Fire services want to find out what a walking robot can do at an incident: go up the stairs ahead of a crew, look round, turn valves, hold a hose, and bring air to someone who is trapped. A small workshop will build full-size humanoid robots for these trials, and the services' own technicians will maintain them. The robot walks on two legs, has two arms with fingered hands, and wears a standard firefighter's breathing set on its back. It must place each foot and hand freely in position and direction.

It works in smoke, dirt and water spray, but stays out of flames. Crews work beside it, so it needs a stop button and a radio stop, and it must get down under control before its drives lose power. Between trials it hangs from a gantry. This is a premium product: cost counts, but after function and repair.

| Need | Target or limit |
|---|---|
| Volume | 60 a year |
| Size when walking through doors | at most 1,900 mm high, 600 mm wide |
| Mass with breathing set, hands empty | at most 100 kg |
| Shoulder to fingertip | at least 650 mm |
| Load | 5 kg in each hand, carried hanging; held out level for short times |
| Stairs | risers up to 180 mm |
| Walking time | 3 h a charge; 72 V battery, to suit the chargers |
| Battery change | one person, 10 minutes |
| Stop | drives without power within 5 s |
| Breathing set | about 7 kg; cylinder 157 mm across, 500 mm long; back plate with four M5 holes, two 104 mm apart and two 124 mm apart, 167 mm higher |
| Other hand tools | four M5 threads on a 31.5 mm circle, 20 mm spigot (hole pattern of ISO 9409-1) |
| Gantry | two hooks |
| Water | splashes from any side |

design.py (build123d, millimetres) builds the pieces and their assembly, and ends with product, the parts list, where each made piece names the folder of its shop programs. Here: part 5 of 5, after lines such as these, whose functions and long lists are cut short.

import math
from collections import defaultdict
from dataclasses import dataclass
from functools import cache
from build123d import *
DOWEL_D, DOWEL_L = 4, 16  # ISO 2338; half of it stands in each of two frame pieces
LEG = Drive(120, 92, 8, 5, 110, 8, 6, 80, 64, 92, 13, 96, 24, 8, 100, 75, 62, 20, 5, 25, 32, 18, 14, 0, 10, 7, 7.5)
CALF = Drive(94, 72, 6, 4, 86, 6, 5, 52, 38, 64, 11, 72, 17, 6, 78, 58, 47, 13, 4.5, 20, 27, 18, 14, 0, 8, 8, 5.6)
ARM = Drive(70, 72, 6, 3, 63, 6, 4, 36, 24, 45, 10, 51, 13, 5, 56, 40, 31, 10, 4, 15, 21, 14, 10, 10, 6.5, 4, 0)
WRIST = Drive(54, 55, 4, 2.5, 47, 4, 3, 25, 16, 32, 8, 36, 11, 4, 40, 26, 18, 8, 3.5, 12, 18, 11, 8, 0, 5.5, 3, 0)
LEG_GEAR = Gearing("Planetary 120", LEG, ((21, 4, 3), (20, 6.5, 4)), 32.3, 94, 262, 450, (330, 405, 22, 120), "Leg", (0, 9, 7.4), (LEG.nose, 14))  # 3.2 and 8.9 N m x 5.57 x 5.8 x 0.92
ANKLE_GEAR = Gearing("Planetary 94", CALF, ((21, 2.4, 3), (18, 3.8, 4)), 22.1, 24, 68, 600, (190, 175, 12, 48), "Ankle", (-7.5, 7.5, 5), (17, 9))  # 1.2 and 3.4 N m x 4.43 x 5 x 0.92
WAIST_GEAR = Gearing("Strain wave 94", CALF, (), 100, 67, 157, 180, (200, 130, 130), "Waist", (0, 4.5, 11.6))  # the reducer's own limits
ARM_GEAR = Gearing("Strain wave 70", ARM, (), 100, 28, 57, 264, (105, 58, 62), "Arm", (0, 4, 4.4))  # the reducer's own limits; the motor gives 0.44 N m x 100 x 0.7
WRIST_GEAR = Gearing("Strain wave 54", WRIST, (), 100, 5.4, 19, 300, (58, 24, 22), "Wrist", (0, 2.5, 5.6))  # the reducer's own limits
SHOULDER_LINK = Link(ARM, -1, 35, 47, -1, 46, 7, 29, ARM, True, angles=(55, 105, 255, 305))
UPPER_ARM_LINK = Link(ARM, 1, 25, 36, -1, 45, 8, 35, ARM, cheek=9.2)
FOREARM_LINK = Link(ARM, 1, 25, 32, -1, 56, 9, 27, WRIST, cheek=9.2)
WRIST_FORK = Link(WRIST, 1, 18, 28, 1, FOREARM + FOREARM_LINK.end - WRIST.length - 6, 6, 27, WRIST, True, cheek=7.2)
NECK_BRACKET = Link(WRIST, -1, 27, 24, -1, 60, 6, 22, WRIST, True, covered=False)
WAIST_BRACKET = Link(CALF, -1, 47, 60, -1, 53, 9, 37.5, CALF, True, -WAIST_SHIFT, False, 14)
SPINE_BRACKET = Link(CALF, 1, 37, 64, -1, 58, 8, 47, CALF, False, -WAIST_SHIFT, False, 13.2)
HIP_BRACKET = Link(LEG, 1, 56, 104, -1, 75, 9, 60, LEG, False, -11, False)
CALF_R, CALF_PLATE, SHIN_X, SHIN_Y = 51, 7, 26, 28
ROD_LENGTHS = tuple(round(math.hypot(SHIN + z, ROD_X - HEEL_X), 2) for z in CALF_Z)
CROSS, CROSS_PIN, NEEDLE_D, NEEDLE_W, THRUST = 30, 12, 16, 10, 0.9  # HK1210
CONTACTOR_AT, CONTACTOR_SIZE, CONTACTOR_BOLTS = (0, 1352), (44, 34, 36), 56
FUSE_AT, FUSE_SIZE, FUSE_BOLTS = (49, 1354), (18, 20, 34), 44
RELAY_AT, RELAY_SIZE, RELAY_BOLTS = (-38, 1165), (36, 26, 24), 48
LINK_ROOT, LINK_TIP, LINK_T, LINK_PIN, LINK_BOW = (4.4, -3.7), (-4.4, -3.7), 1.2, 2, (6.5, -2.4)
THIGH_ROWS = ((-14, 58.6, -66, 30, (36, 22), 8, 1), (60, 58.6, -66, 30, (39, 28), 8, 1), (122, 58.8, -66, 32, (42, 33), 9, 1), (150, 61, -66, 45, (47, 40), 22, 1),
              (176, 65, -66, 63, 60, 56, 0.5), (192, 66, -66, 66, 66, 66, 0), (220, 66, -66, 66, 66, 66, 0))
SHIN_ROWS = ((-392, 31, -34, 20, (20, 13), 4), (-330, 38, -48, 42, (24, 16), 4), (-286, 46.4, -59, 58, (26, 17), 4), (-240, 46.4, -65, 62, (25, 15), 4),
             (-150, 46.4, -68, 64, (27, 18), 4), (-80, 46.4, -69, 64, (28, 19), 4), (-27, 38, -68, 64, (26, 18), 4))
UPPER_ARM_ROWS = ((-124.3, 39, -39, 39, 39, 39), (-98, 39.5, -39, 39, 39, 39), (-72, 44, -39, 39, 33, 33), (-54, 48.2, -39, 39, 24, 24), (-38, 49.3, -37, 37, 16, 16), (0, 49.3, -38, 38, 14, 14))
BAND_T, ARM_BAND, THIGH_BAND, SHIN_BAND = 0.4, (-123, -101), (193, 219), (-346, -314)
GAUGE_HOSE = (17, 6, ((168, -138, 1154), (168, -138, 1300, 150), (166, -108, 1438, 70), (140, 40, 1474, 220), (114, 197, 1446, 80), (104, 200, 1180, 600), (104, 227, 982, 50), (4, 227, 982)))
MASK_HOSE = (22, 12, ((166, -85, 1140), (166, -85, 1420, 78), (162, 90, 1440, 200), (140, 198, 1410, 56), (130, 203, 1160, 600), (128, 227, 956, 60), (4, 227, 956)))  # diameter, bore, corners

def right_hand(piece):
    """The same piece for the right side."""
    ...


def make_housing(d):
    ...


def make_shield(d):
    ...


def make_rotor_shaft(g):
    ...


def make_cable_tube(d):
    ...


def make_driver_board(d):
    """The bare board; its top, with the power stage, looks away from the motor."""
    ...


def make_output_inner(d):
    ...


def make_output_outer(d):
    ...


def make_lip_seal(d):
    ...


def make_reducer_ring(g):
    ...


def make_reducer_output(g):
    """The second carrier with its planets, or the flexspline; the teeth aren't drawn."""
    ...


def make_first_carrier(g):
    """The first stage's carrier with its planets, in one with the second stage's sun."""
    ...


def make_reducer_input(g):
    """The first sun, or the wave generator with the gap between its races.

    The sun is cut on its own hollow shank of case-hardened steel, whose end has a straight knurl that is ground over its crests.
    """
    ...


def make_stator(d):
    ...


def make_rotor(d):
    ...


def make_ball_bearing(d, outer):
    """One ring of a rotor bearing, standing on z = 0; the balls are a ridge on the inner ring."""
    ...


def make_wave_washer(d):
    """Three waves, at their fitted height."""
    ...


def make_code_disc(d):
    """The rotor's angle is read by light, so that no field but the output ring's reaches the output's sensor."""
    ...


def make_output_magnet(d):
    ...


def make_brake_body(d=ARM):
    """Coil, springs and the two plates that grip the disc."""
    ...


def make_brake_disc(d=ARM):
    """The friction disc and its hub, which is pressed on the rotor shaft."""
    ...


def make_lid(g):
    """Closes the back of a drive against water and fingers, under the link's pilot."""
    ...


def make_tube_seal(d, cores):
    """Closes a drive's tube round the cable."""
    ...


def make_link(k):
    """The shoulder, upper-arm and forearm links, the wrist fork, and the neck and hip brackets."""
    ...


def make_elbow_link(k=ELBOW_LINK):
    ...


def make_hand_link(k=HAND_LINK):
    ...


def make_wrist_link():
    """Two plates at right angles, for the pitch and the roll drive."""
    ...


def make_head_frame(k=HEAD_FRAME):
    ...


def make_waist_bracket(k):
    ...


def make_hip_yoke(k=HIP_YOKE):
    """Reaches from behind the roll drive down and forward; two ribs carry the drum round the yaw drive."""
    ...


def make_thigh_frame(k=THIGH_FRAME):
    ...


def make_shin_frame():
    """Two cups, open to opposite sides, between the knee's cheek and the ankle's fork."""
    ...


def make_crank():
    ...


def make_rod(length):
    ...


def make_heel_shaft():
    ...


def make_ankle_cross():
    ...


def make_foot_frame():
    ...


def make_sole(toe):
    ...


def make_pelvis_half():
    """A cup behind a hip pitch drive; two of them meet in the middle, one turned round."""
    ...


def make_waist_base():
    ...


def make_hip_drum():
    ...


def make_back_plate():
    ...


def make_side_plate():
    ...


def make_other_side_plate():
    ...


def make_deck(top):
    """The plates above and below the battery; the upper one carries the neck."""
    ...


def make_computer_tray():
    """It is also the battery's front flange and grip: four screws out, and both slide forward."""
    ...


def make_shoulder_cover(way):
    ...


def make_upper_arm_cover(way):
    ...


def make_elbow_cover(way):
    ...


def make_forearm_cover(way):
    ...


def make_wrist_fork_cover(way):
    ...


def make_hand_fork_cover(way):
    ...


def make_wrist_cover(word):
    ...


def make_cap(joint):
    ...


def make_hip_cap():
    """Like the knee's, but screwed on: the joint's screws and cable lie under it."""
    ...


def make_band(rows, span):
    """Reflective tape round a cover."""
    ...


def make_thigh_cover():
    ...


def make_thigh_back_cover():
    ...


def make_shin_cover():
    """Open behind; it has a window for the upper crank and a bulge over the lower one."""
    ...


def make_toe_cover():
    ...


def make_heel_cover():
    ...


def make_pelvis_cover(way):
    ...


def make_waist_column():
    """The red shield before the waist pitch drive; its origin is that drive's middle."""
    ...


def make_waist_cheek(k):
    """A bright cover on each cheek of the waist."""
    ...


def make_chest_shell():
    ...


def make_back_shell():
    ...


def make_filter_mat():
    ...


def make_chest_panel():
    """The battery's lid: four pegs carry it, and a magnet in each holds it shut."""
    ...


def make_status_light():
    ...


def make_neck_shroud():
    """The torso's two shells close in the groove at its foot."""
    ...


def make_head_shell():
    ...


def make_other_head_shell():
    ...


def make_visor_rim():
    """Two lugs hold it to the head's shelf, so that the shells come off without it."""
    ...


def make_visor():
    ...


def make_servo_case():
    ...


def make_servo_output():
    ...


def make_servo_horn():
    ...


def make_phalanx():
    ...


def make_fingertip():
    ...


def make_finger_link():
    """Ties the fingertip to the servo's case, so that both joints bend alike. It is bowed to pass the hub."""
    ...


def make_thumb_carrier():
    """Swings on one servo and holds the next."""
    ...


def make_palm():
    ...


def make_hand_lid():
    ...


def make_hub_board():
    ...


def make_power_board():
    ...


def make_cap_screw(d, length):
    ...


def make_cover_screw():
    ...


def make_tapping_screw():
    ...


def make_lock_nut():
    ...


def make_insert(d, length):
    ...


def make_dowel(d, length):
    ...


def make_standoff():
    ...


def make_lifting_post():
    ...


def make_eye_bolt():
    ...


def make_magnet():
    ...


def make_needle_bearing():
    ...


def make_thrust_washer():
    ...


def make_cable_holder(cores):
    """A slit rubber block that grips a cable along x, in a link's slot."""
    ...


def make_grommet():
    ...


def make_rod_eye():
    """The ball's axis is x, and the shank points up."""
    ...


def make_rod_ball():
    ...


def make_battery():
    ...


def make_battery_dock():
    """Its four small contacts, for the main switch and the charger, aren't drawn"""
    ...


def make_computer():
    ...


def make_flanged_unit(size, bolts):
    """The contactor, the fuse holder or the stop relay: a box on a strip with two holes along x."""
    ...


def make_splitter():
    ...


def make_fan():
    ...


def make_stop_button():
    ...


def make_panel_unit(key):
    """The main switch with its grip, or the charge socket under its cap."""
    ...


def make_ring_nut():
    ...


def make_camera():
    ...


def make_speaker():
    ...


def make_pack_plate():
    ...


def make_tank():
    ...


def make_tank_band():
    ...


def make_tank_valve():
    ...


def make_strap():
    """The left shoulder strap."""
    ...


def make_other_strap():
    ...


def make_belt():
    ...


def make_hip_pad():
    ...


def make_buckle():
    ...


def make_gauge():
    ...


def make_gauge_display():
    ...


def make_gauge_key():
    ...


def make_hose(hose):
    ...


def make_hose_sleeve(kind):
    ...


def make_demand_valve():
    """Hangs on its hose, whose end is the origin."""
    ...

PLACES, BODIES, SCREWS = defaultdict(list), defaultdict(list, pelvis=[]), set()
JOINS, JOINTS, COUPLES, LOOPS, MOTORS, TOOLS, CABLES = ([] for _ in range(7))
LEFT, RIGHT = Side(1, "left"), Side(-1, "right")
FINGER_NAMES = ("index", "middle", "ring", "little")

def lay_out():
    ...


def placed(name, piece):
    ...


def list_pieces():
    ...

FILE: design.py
def pose(**joints):
    """A move of the show; "both" stands for the left and the right limb."""
    return {name.replace("_", " ").replace("both", side): value for name, value in joints.items() for side in ("left", "right")}


def grip(angle):
    return pose(**{f"both_{name}": angle for name in FINGER_NAMES}, both_thumb=angle // 3, both_thumb_swing=angle // 2)


def stride(side, lift):
    """Lifts one leg by a share of a full step, while the other one pushes off behind."""
    swing = {"hip pitch": 50, "hip roll": 8, "hip yaw": 12, "knee": 85, "ankle pitch": -15, "ankle roll": 8}
    stance = dict.fromkeys(swing, 0) | {"hip pitch": -18, "knee": 8, "ankle pitch": -26}
    return {f"{word} {name}": angle * lift for word in ("left", "right") for name, angle in (swing if word == side else stance).items()}


SHOW = [{"move": pose(both_shoulder_roll=24, neck_yaw=45, neck_pitch=-10), "seconds": 0.7},
        {"move": stride("left", 1) | pose(right_shoulder_pitch=35, left_shoulder_pitch=-20, neck_yaw=-45), "seconds": 0.8},
        {"move": stride("right", 1) | pose(right_shoulder_pitch=-20, left_shoulder_pitch=35, neck_yaw=0), "seconds": 0.9},
        {"move": stride("right", 0) | pose(both_shoulder_pitch=55, both_elbow=35, both_forearm_turn=30, both_wrist_pitch=-20, neck_pitch=10, waist_pitch=15), "seconds": 0.9},
        {"move": grip(60) | pose(both_shoulder_roll=14, both_upper_arm_turn=-32, both_wrist_roll=15, waist_pitch=8, waist_yaw=35), "seconds": 0.9},
        {"move": pose(waist_yaw=-35, waist_pitch=4, waist_roll=3, neck_yaw=-15, neck_pitch=-12, both_shoulder_pitch=75), "seconds": 1.1},
        {"move": grip(0) | pose(waist_yaw=0, waist_roll=0, waist_pitch=0, neck_yaw=0, neck_pitch=0, both_shoulder_roll=24, both_shoulder_pitch=10, both_upper_arm_turn=0,
                                both_elbow=0, both_forearm_turn=0, both_wrist_pitch=0, both_wrist_roll=0), "seconds": 0.9}]


if __name__ == "__main__":
    ORDER = lay_out()
    assembly = Compound(children=[
        *placed("Housing 120", make_housing(LEG)),  # Housing 120
        *placed("End shield 120", make_shield(LEG)),  # End shield 120
        *placed("Rotor shaft 120", make_rotor_shaft(LEG_GEAR)),  # Rotor shaft 120
        *placed("Cable tube 120", make_cable_tube(LEG)),  # Cable tube 120
        *placed("Driver board 120", make_driver_board(LEG)),  # Driver board 120
        *placed("Stator 120", make_stator(LEG)),  # Stator 120
        *placed("Rotor 120", make_rotor(LEG)),  # Rotor 120
        *placed("Output bearing inner ring 120", make_output_inner(LEG)),  # Output bearing inner ring 120
        *placed("Output bearing outer ring 120", make_output_outer(LEG)),  # Output bearing outer ring 120
        *placed("Lip seal 120", make_lip_seal(LEG)),  # Lip seal 120
        *placed("Code disc 120", make_code_disc(LEG)),  # Code disc 120
        *placed("Wave washer 120", make_wave_washer(LEG)),  # Wave washer 120
        *placed("Output magnet ring 120", make_output_magnet(LEG)),  # Output magnet ring 120
        *placed("Rotor bearing 120 inner ring", make_ball_bearing(LEG, False)),  # Rotor bearing 120 inner ring
        *placed("Rotor bearing 120 outer ring", make_ball_bearing(LEG, True)),  # Rotor bearing 120 outer ring
        *placed("Housing 94", make_housing(CALF)),  # Housing 94
        *placed("End shield 94", make_shield(CALF)),  # End shield 94
        *placed("Rotor shaft 94", make_rotor_shaft(WAIST_GEAR)),  # Rotor shaft 94
        *placed("Ankle rotor shaft", make_rotor_shaft(ANKLE_GEAR)),  # Ankle rotor shaft
        *placed("Cable tube 94", make_cable_tube(CALF)),  # Cable tube 94
        *placed("Driver board 94", make_driver_board(CALF)),  # Driver board 94
        *placed("Stator 94", make_stator(CALF)),  # Stator 94
        *placed("Rotor 94", make_rotor(CALF)),  # Rotor 94
        *placed("Output bearing inner ring 94", make_output_inner(CALF)),  # Output bearing inner ring 94
        *placed("Output bearing outer ring 94", make_output_outer(CALF)),  # Output bearing outer ring 94
        *placed("Lip seal 94", make_lip_seal(CALF)),  # Lip seal 94
        *placed("Code disc 94", make_code_disc(CALF)),  # Code disc 94
        *placed("Wave washer 94", make_wave_washer(CALF)),  # Wave washer 94
        *placed("Output magnet ring 94", make_output_magnet(CALF)),  # Output magnet ring 94
        *placed("Rotor bearing 94 inner ring", make_ball_bearing(CALF, False)),  # Rotor bearing 94 inner ring
        *placed("Rotor bearing 94 outer ring", make_ball_bearing(CALF, True)),  # Rotor bearing 94 outer ring
        *placed("Housing 70", make_housing(ARM)),  # Housing 70
        *placed("End shield 70", make_shield(ARM)),  # End shield 70
        *placed("Rotor shaft 70", make_rotor_shaft(ARM_GEAR)),  # Rotor shaft 70
        *placed("Cable tube 70", make_cable_tube(ARM)),  # Cable tube 70
        *placed("Driver board 70", make_driver_board(ARM)),  # Driver board 70
        *placed("Stator 70", make_stator(ARM)),  # Stator 70
        *placed("Rotor 70", make_rotor(ARM)),  # Rotor 70
        *placed("Output bearing inner ring 70", make_output_inner(ARM)),  # Output bearing inner ring 70
        *placed("Output bearing outer ring 70", make_output_outer(ARM)),  # Output bearing outer ring 70
        *placed("Lip seal 70", make_lip_seal(ARM)),  # Lip seal 70
        *placed("Code disc 70", make_code_disc(ARM)),  # Code disc 70
        *placed("Wave washer 70", make_wave_washer(ARM)),  # Wave washer 70
        *placed("Output magnet ring 70", make_output_magnet(ARM)),  # Output magnet ring 70
        *placed("Rotor bearing 70 inner ring", make_ball_bearing(ARM, False)),  # Rotor bearing 70 inner ring
        *placed("Rotor bearing 70 outer ring", make_ball_bearing(ARM, True)),  # Rotor bearing 70 outer ring
        *placed("Housing 54", make_housing(WRIST)),  # Housing 54
        *placed("End shield 54", make_shield(WRIST)),  # End shield 54
        *placed("Rotor shaft 54", make_rotor_shaft(WRIST_GEAR)),  # Rotor shaft 54
        *placed("Cable tube 54", make_cable_tube(WRIST)),  # Cable tube 54
        *placed("Driver board 54", make_driver_board(WRIST)),  # Driver board 54
        *placed("Stator 54", make_stator(WRIST)),  # Stator 54
        *placed("Rotor 54", make_rotor(WRIST)),  # Rotor 54
        *placed("Output bearing inner ring 54", make_output_inner(WRIST)),  # Output bearing inner ring 54
        *placed("Output bearing outer ring 54", make_output_outer(WRIST)),  # Output bearing outer ring 54
        *placed("Lip seal 54", make_lip_seal(WRIST)),  # Lip seal 54
        *placed("Code disc 54", make_code_disc(WRIST)),  # Code disc 54
        *placed("Wave washer 54", make_wave_washer(WRIST)),  # Wave washer 54
        *placed("Output magnet ring 54", make_output_magnet(WRIST)),  # Output magnet ring 54
        *placed("Rotor bearing 54 inner ring", make_ball_bearing(WRIST, False)),  # Rotor bearing 54 inner ring
        *placed("Rotor bearing 54 outer ring", make_ball_bearing(WRIST, True)),  # Rotor bearing 54 outer ring
        *placed("Planetary 120 ring", make_reducer_ring(LEG_GEAR)),  # Planetary 120 ring
        *placed("Planetary 120 output", make_reducer_output(LEG_GEAR)),  # Planetary 120 output
        *placed("Planetary 120 carrier", make_first_carrier(LEG_GEAR)),  # Planetary 120 carrier
        *placed("Planetary 120 input", make_reducer_input(LEG_GEAR)),  # Planetary 120 input
        *placed("Planetary 94 ring", make_reducer_ring(ANKLE_GEAR)),  # Planetary 94 ring
        *placed("Planetary 94 output", make_reducer_output(ANKLE_GEAR)),  # Planetary 94 output
        *placed("Planetary 94 carrier", make_first_carrier(ANKLE_GEAR)),  # Planetary 94 carrier
        *placed("Planetary 94 input", make_reducer_input(ANKLE_GEAR)),  # Planetary 94 input
        *placed("Strain wave 94 ring", make_reducer_ring(WAIST_GEAR)),  # Strain wave 94 ring
        *placed("Strain wave 94 output", make_reducer_output(WAIST_GEAR)),  # Strain wave 94 output
        *placed("Strain wave 94 input", make_reducer_input(WAIST_GEAR)),  # Strain wave 94 input
        *placed("Strain wave 70 ring", make_reducer_ring(ARM_GEAR)),  # Strain wave 70 ring
        *placed("Strain wave 70 output", make_reducer_output(ARM_GEAR)),  # Strain wave 70 output
        *placed("Strain wave 70 input", make_reducer_input(ARM_GEAR)),  # Strain wave 70 input
        *placed("Strain wave 54 ring", make_reducer_ring(WRIST_GEAR)),  # Strain wave 54 ring
        *placed("Strain wave 54 output", make_reducer_output(WRIST_GEAR)),  # Strain wave 54 output
        *placed("Strain wave 54 input", make_reducer_input(WRIST_GEAR)),  # Strain wave 54 input
        *placed("Brake body", make_brake_body()),  # Brake body
        *placed("Brake disc", make_brake_disc()),  # Brake disc
        *placed("Leg drive lid", make_lid(LEG_GEAR)),  # Leg drive lid
        *placed("Ankle drive lid", make_lid(ANKLE_GEAR)),  # Ankle drive lid
        *placed("Waist drive lid", make_lid(WAIST_GEAR)),  # Waist drive lid
        *placed("Arm drive lid", make_lid(ARM_GEAR)),  # Arm drive lid
        *placed("Wrist drive lid", make_lid(WRIST_GEAR)),  # Wrist drive lid
        *placed("Tube seal leg", make_tube_seal(LEG, "leg")),  # Tube seal leg
        *placed("Tube seal calf", make_tube_seal(LEG, "calf")),  # Tube seal calf
        *placed("Tube seal ankle", make_tube_seal(CALF, "ankle")),  # Tube seal ankle
        *placed("Tube seal waist", make_tube_seal(CALF, "waist")),  # Tube seal waist
        *placed("Tube seal arm", make_tube_seal(ARM, "arm")),  # Tube seal arm
        *placed("Tube seal wrist", make_tube_seal(WRIST, "wrist")),  # Tube seal wrist
        *placed("Tube seal neck", make_tube_seal(WRIST, "neck")),  # Tube seal neck
        *placed("Tube seal head", make_tube_seal(WRIST, "head")),  # Tube seal head
        *placed("Pelvis half", make_pelvis_half()),  # Pelvis half
        *placed("Waist base", make_waist_base()),  # Waist base
        *placed("Waist bracket", make_waist_bracket(WAIST_BRACKET)),  # Waist bracket
        *placed("Spine bracket", make_waist_bracket(SPINE_BRACKET)),  # Spine bracket
        *placed("Back plate", make_back_plate()),  # Back plate
        *placed("Left side plate", make_side_plate()),  # Left side plate
        *placed("Right side plate", make_other_side_plate()),  # Right side plate
        *placed("Lower deck", make_deck(False)),  # Lower deck
        *placed("Upper deck", make_deck(True)),  # Upper deck
        *placed("Computer tray", make_computer_tray()),  # Computer tray
        *placed("Neck bracket", make_link(NECK_BRACKET)),  # Neck bracket
        *placed("Head frame", make_head_frame()),  # Head frame
        *placed("Shoulder link", make_link(SHOULDER_LINK)),  # Shoulder link
        *placed("Upper arm link", make_link(UPPER_ARM_LINK)),  # Upper arm link
        *placed("Elbow link", make_elbow_link()),  # Elbow link
        *placed("Forearm link", make_link(FOREARM_LINK)),  # Forearm link
        *placed("Wrist fork", make_link(WRIST_FORK)),  # Wrist fork
        *placed("Left wrist link", make_wrist_link()),  # Left wrist link
        *placed("Right wrist link", right_hand(make_wrist_link())),  # Right wrist link
        *placed("Hand link", make_hand_link()),  # Hand link
        *placed("Hip bracket", make_link(HIP_BRACKET)),  # Hip bracket
        *placed("Hip yoke", make_hip_yoke()),  # Hip yoke
        *placed("Hip drum", make_hip_drum()),  # Hip drum
        *placed("Thigh frame", make_thigh_frame()),  # Thigh frame
        *placed("Shin frame", make_shin_frame()),  # Shin frame
        *placed("Crank", make_crank()),  # Crank
        *placed("Upper ankle rod", make_rod(ROD_LENGTHS[0])),  # Upper ankle rod
        *placed("Lower ankle rod", make_rod(ROD_LENGTHS[1])),  # Lower ankle rod
        *placed("Ankle cross", make_ankle_cross()),  # Ankle cross
        *placed("Heel shaft", make_heel_shaft()),  # Heel shaft
        *placed("Foot frame", make_foot_frame()),  # Foot frame
        *placed("Toe sole", make_sole(True)),  # Toe sole
        *placed("Heel sole", make_sole(False)),  # Heel sole
        *placed("Left head shell", make_head_shell()),  # Left head shell
        *placed("Right head shell", make_other_head_shell()),  # Right head shell
        *placed("Visor rim", make_visor_rim()),  # Visor rim
        *placed("Visor", make_visor()),  # Visor
        *placed("Neck shroud", make_neck_shroud()),  # Neck shroud
        *placed("Chest shell", make_chest_shell()),  # Chest shell
        *placed("Chest panel", make_chest_panel()),  # Chest panel
        *placed("Back shell", make_back_shell()),  # Back shell
        *placed("Waist column", make_waist_column()),  # Waist column
        *placed("Waist cheek", make_waist_cheek(WAIST_BRACKET)),  # Waist cheek
        *placed("Spine cheek", make_waist_cheek(SPINE_BRACKET)),  # Spine cheek
        *placed("Pelvis front cover", make_pelvis_cover(-1)),  # Pelvis front cover
        *placed("Pelvis back cover", make_pelvis_cover(1)),  # Pelvis back cover
        *placed("Shoulder cover A", make_shoulder_cover(1)),  # Shoulder cover A
        *placed("Shoulder cover B", make_shoulder_cover(-1)),  # Shoulder cover B
        *placed("Upper arm front cover", make_upper_arm_cover(1)),  # Upper arm front cover
        *placed("Upper arm back cover", make_upper_arm_cover(-1)),  # Upper arm back cover
        *placed("Left elbow back cover", make_elbow_cover(1)),  # Left elbow back cover
        *placed("Right elbow back cover", right_hand(make_elbow_cover(1))),  # Right elbow back cover
        *placed("Left elbow front cover", make_elbow_cover(-1)),  # Left elbow front cover
        *placed("Right elbow front cover", right_hand(make_elbow_cover(-1))),  # Right elbow front cover
        *placed("Left forearm outer cover", make_forearm_cover(1)),  # Left forearm outer cover
        *placed("Right forearm outer cover", right_hand(make_forearm_cover(1))),  # Right forearm outer cover
        *placed("Left forearm inner cover", make_forearm_cover(-1)),  # Left forearm inner cover
        *placed("Right forearm inner cover", right_hand(make_forearm_cover(-1))),  # Right forearm inner cover
        *placed("Wrist fork outer cover", make_wrist_fork_cover(1)),  # Wrist fork outer cover
        *placed("Wrist fork inner cover", make_wrist_fork_cover(-1)),  # Wrist fork inner cover
        *placed("Left wrist back cover", make_wrist_cover("back")),  # Left wrist back cover
        *placed("Right wrist back cover", right_hand(make_wrist_cover("back"))),  # Right wrist back cover
        *placed("Left wrist front cover", make_wrist_cover("front")),  # Left wrist front cover
        *placed("Right wrist front cover", right_hand(make_wrist_cover("front"))),  # Right wrist front cover
        *placed("Hand fork front cover", make_hand_fork_cover(1)),  # Hand fork front cover
        *placed("Hand fork back cover", make_hand_fork_cover(-1)),  # Hand fork back cover
        *placed("Left thigh cover", make_thigh_cover()),  # Left thigh cover
        *placed("Right thigh cover", right_hand(make_thigh_cover())),  # Right thigh cover
        *placed("Left thigh back cover", make_thigh_back_cover()),  # Left thigh back cover
        *placed("Right thigh back cover", right_hand(make_thigh_back_cover())),  # Right thigh back cover
        *placed("Left shin cover", make_shin_cover()),  # Left shin cover
        *placed("Right shin cover", right_hand(make_shin_cover())),  # Right shin cover
        *placed("Toe cover", make_toe_cover()),  # Toe cover
        *placed("Heel cover", make_heel_cover()),  # Heel cover
        *placed("Shoulder cap", make_cap("Shoulder")),  # Shoulder cap
        *placed("Elbow cap", make_cap("Elbow")),  # Elbow cap
        *placed("Wrist cap", make_cap("Wrist")),  # Wrist cap
        *placed("Knee cap", make_cap("Knee")),  # Knee cap
        *placed("Hip cap", make_hip_cap()),  # Hip cap
        *placed("Arm band", make_band(UPPER_ARM_ROWS, ARM_BAND)),  # Arm band
        *placed("Thigh band", make_band(THIGH_ROWS, THIGH_BAND)),  # Thigh band
        *placed("Shin band", make_band(SHIN_ROWS, SHIN_BAND)),  # Shin band
        *placed("Left palm", make_palm()),  # Left palm
        *placed("Right palm", right_hand(make_palm())),  # Right palm
        *placed("Left hand lid", make_hand_lid()),  # Left hand lid
        *placed("Right hand lid", right_hand(make_hand_lid())),  # Right hand lid
        *placed("Left phalanx", make_phalanx()),  # Left phalanx
        *placed("Right phalanx", right_hand(make_phalanx())),  # Right phalanx
        *placed("Left fingertip", make_fingertip()),  # Left fingertip
        *placed("Right fingertip", right_hand(make_fingertip())),  # Right fingertip
        *placed("Finger link", make_finger_link()),  # Finger link
        *placed("Thumb carrier", make_thumb_carrier()),  # Thumb carrier
        *placed("Hand board", make_hub_board()),  # Hand board
        *placed("Finger servo case", make_servo_case()),  # Finger servo case
        *placed("Finger servo output", make_servo_output()),  # Finger servo output
        *placed("Servo horn", make_servo_horn()),  # Servo horn
        *placed("Link pin", make_dowel(LINK_PIN, 10)),  # Link pin
        *placed("Finger pin", make_dowel(LINK_PIN, 16)),  # Finger pin
        *placed("Power board", make_power_board()),  # Power board
        *placed("Battery", make_battery()),  # Battery
        *placed("Battery dock", make_battery_dock()),  # Battery dock
        *placed("Computer", make_computer()),  # Computer
        *placed("Stop relay", make_flanged_unit(RELAY_SIZE, RELAY_BOLTS)),  # Stop relay
        *placed("Filter mat", make_filter_mat()),  # Filter mat
        *placed("Magnet", make_magnet()),  # Magnet
        *placed("Lifting post", make_lifting_post()),  # Lifting post
        *placed("Lifting eye", make_eye_bolt()),  # Lifting eye
        *placed("Dowel", make_dowel(DOWEL_D, DOWEL_L)),  # Dowel
        *placed("Contactor", make_flanged_unit(CONTACTOR_SIZE, CONTACTOR_BOLTS)),  # Contactor
        *placed("Main fuse", make_flanged_unit(FUSE_SIZE, FUSE_BOLTS)),  # Main fuse
        *placed("Bus splitter", make_splitter()),  # Bus splitter
        *placed("Fan", make_fan()),  # Fan
        *placed("Stop button", make_stop_button()),  # Stop button
        *placed("Main switch", make_panel_unit(True)),  # Main switch
        *placed("Charge socket", make_panel_unit(False)),  # Charge socket
        *placed("Ring nut", make_ring_nut()),  # Ring nut
        *placed("Grommet", make_grommet()),  # Grommet
        *placed("Cable holder leg", make_cable_holder("leg")),  # Cable holder leg
        *placed("Cable holder calf", make_cable_holder("calf")),  # Cable holder calf
        *placed("Cable holder arm", make_cable_holder("arm")),  # Cable holder arm
        *placed("Cable holder wrist", make_cable_holder("wrist")),  # Cable holder wrist
        *placed("Cable holder neck", make_cable_holder("neck")),  # Cable holder neck
        *placed("Cable holder head", make_cable_holder("head")),  # Cable holder head
        *placed("Status light", make_status_light()),  # Status light
        *placed("Stereo camera", make_camera()),  # Stereo camera
        *placed("Speaker", make_speaker()),  # Speaker
        *placed("Pack plate", make_pack_plate()),  # Pack plate
        *placed("Air cylinder", make_tank()),  # Air cylinder
        *placed("Cylinder band", make_tank_band()),  # Cylinder band
        *placed("Cylinder valve", make_tank_valve()),  # Cylinder valve
        *placed("Left strap", make_strap()),  # Left strap
        *placed("Right strap", make_other_strap()),  # Right strap
        *placed("Belt", make_belt()),  # Belt
        *placed("Buckle", make_buckle()),  # Buckle
        *placed("Gauge", make_gauge()),  # Gauge
        *placed("Gauge display", make_gauge_display()),  # Gauge display
        *placed("Gauge key", make_gauge_key()),  # Gauge key
        *placed("Gauge hose", make_hose(GAUGE_HOSE)),  # Gauge hose
        *placed("Mask hose", make_hose(MASK_HOSE)),  # Mask hose

        *placed("Demand valve", make_demand_valve()),  # Demand valve
        *placed("Hip pad", make_hip_pad()),  # Hip pad
        *placed("Hose ring", make_hose_sleeve("Hose ring")),  # Hose ring
        *placed("Hose sleeve", make_hose_sleeve("Hose sleeve")),  # Hose sleeve
        *placed("Rod end", make_rod_eye()),  # Rod end
        *placed("Rod end ball", make_rod_ball()),  # Rod end ball
        *placed("Lock nut", make_lock_nut()),  # Lock nut
        *placed("Needle bearing", make_needle_bearing()),  # Needle bearing
        *placed("Thrust washer", make_thrust_washer()),  # Thrust washer
        *placed("Ankle pitch pin", make_dowel(CROSS_PIN, 2 * SHIN_X)),  # Ankle pitch pin
        *placed("Ankle roll pin", make_dowel(CROSS_PIN, 20)),  # Ankle roll pin
        *placed("Insert M3", make_insert(3, 6)),  # Insert M3
        *placed("Insert M5", make_insert(5, 8)),  # Insert M5
        *placed("Standoff", make_standoff()),  # Standoff
        *placed("Tapping screw", make_tapping_screw()),  # Tapping screw
        *placed("Cover screw", make_cover_screw()),  # Cover screw
        *placed("Screw M2x6", make_cap_screw(2, 6)),  # Screw M2x6
        *placed("Screw M2.5x6", make_cap_screw(2.5, 6)),  # Screw M2.5x6
        *placed("Screw M2.5x20", make_cap_screw(2.5, 20)),  # Screw M2.5x20
        *placed("Screw M2.5x25", make_cap_screw(2.5, 25)),  # Screw M2.5x25
        *placed("Screw M2.5x28", make_cap_screw(2.5, 28)),  # Screw M2.5x28
        *placed("Screw M3x6", make_cap_screw(3, 6)),  # Screw M3x6
        *placed("Screw M3x12", make_cap_screw(3, 12)),  # Screw M3x12
        *placed("Screw M3x14", make_cap_screw(3, 14)),  # Screw M3x14
        *placed("Screw M3x16", make_cap_screw(3, 16)),  # Screw M3x16
        *placed("Screw M3x18", make_cap_screw(3, 18)),  # Screw M3x18
        *placed("Screw M3x20", make_cap_screw(3, 20)),  # Screw M3x20
        *placed("Screw M3x25", make_cap_screw(3, 25)),  # Screw M3x25
        *placed("Screw M3x35", make_cap_screw(3, 35)),  # Screw M3x35
        *placed("Screw M3x40", make_cap_screw(3, 40)),  # Screw M3x40
        *placed("Screw M4x8", make_cap_screw(4, 8)),  # Screw M4x8
        *placed("Screw M4x10", make_cap_screw(4, 10)),  # Screw M4x10
        *placed("Screw M4x16", make_cap_screw(4, 16)),  # Screw M4x16
        *placed("Screw M4x20", make_cap_screw(4, 20)),  # Screw M4x20
        *placed("Screw M4x22", make_cap_screw(4, 22)),  # Screw M4x22
        *placed("Screw M4x25", make_cap_screw(4, 25)),  # Screw M4x25
        *placed("Screw M4x30", make_cap_screw(4, 30)),  # Screw M4x30
        *placed("Screw M5x12", make_cap_screw(5, 12)),  # Screw M5x12
        *placed("Screw M5x16", make_cap_screw(5, 16)),  # Screw M5x16
        *placed("Screw M5x20", make_cap_screw(5, 20)),  # Screw M5x20
        *placed("Screw M5x22", make_cap_screw(5, 22)),  # Screw M5x22
        *placed("Screw M5x25", make_cap_screw(5, 25)),  # Screw M5x25
        *placed("Screw M5x30", make_cap_screw(5, 30)),  # Screw M5x30
        *placed("Screw M5x40", make_cap_screw(5, 40)),  # Screw M5x40
        *placed("Screw M6x25", make_cap_screw(6, 25)),  # Screw M6x25
        *placed("Screw M6x30", make_cap_screw(6, 30)),  # Screw M6x30
        *placed("Screw M8x25", make_cap_screw(8, 25)),  # Screw M8x25
    ])

    product = {
        "name": "Firefighting humanoid robot",
        "yearly": 60,
        "pieces": list_pieces(),
        "bodies": dict(BODIES),
        # Screws in metal are set with medium thread locker. The lines of the breathing set are those of the bought set; its passages aren't drawn.
        "joins": JOINS,
        # The ranges are each drive's own. The controller also keeps the links off each other: with the breathing set worn, a hip goes back
        # 35 degrees and the waist bends 25 forward before they meet its belt, whose soft lobes fold, and the arms are lifted before the waist turns far
        "joints": JOINTS,
        "loops": LOOPS,
        "couples": COUPLES,
        "drives": MOTORS,
        "tools": TOOLS,
        "balances": True,
        # Supply: battery 72 V 30 Ah (80 V charged) -> dock -> fuse 60 A slow -> contactor -> power board, on 6 mm2 silicone leads. The main switch
        #   works the pack's protection board, which turns all off; the charge socket goes to the pack's charge port. The power board gives
        #   72 V, 60 A at peak to the waist and legs (two 6 mm2 cores), 6 A to each arm (fuse 6.3 A slow, plugs 6.5 A) and 2 A to the neck (3 A);
        #   and, from a standby lead with its own 5 A fuse, 24 V, 1.6 A to the computer and 24 V, 1.6 A to the fans, the stop relay, the
        #   contactor's coil and the computer's second input, from which it feeds the camera and the status light.
        # Walking takes about 700 W, so that a charge lasts three hours.
        # A drive takes its peak from the bus only at full torque and full speed at once, so the computer shares 6 A among the drives of an arm
        #   and 30 A among those of a leg. Each step down to a smaller plug has a fuse at the board's inlet: 15 A in waist and calf, 3 A in the wrist.
        # The waist's cores run unbroken through its three tubes to the splitter, which has a breaker of 30 A for each leg, and each waist board
        #   is tapped off them by a short lead; they are drawn from board to board, without their ties
        # Five CAN FD buses leave the computer through the power board: each arm, the neck, the left leg with the waist, and the right leg.
        #   The last driver board of each has a plug with 120 ohm in its free socket.
        # Each limb's cable carries 72 V and its bus from driver board to driver board through the drives' tubes. It is a bundle of loose,
        #   fine-stranded FEP cores in a PTFE braid, laid 15 % longer than the tube, so that a joint winds them round each other and twists none.
        #   The cores pass the tubes with their crimped contacts, which then click into the plugs. It is drawn to the board's middle, without
        #   that slack and the tails to its sockets, and without the soft silicone that seals it in the slit of each drive lid
        # A driver board feeds its motor (leg 26 A, calf and waist 10 A, arm 5.5 A, wrist and neck 1.6 A in the winding, at peak), reads the
        #   thermistor, the rotor's code disc and the output's magnet ring, and in the arm drives frees the brake with pulses that average 24 V.
        #   The motor's three phases and the thermistor's pair are drawn as one lead
        # Each hand board makes 24 V, 1 A from the arm's cable for six finger servos; their leads also hold the fieldbus pair
        # The camera's coax runs unbroken from the computer and also brings its 12 V. The camera feeds the speaker.
        # The stop button's two contacts, or the radio stop, drop the stop relay. Its first contact tells the computer, which brakes the arms and
        #   crouches; after 3 s its second one opens the contactor, whatever the computer does. That cuts all drives, and the arms' brakes close.
        "cables": CABLES,
        "order": ORDER,
        "show": SHOW,
        "spec": {"grams": 87000, "volts": 72, "run_hours": 3,
                 "loads": [{"on": tool["on"], "newtons": 10 * tool["payload_kg"], "way": [0, 0, -1], "at": tool["at"]} for tool in TOOLS]},
    }
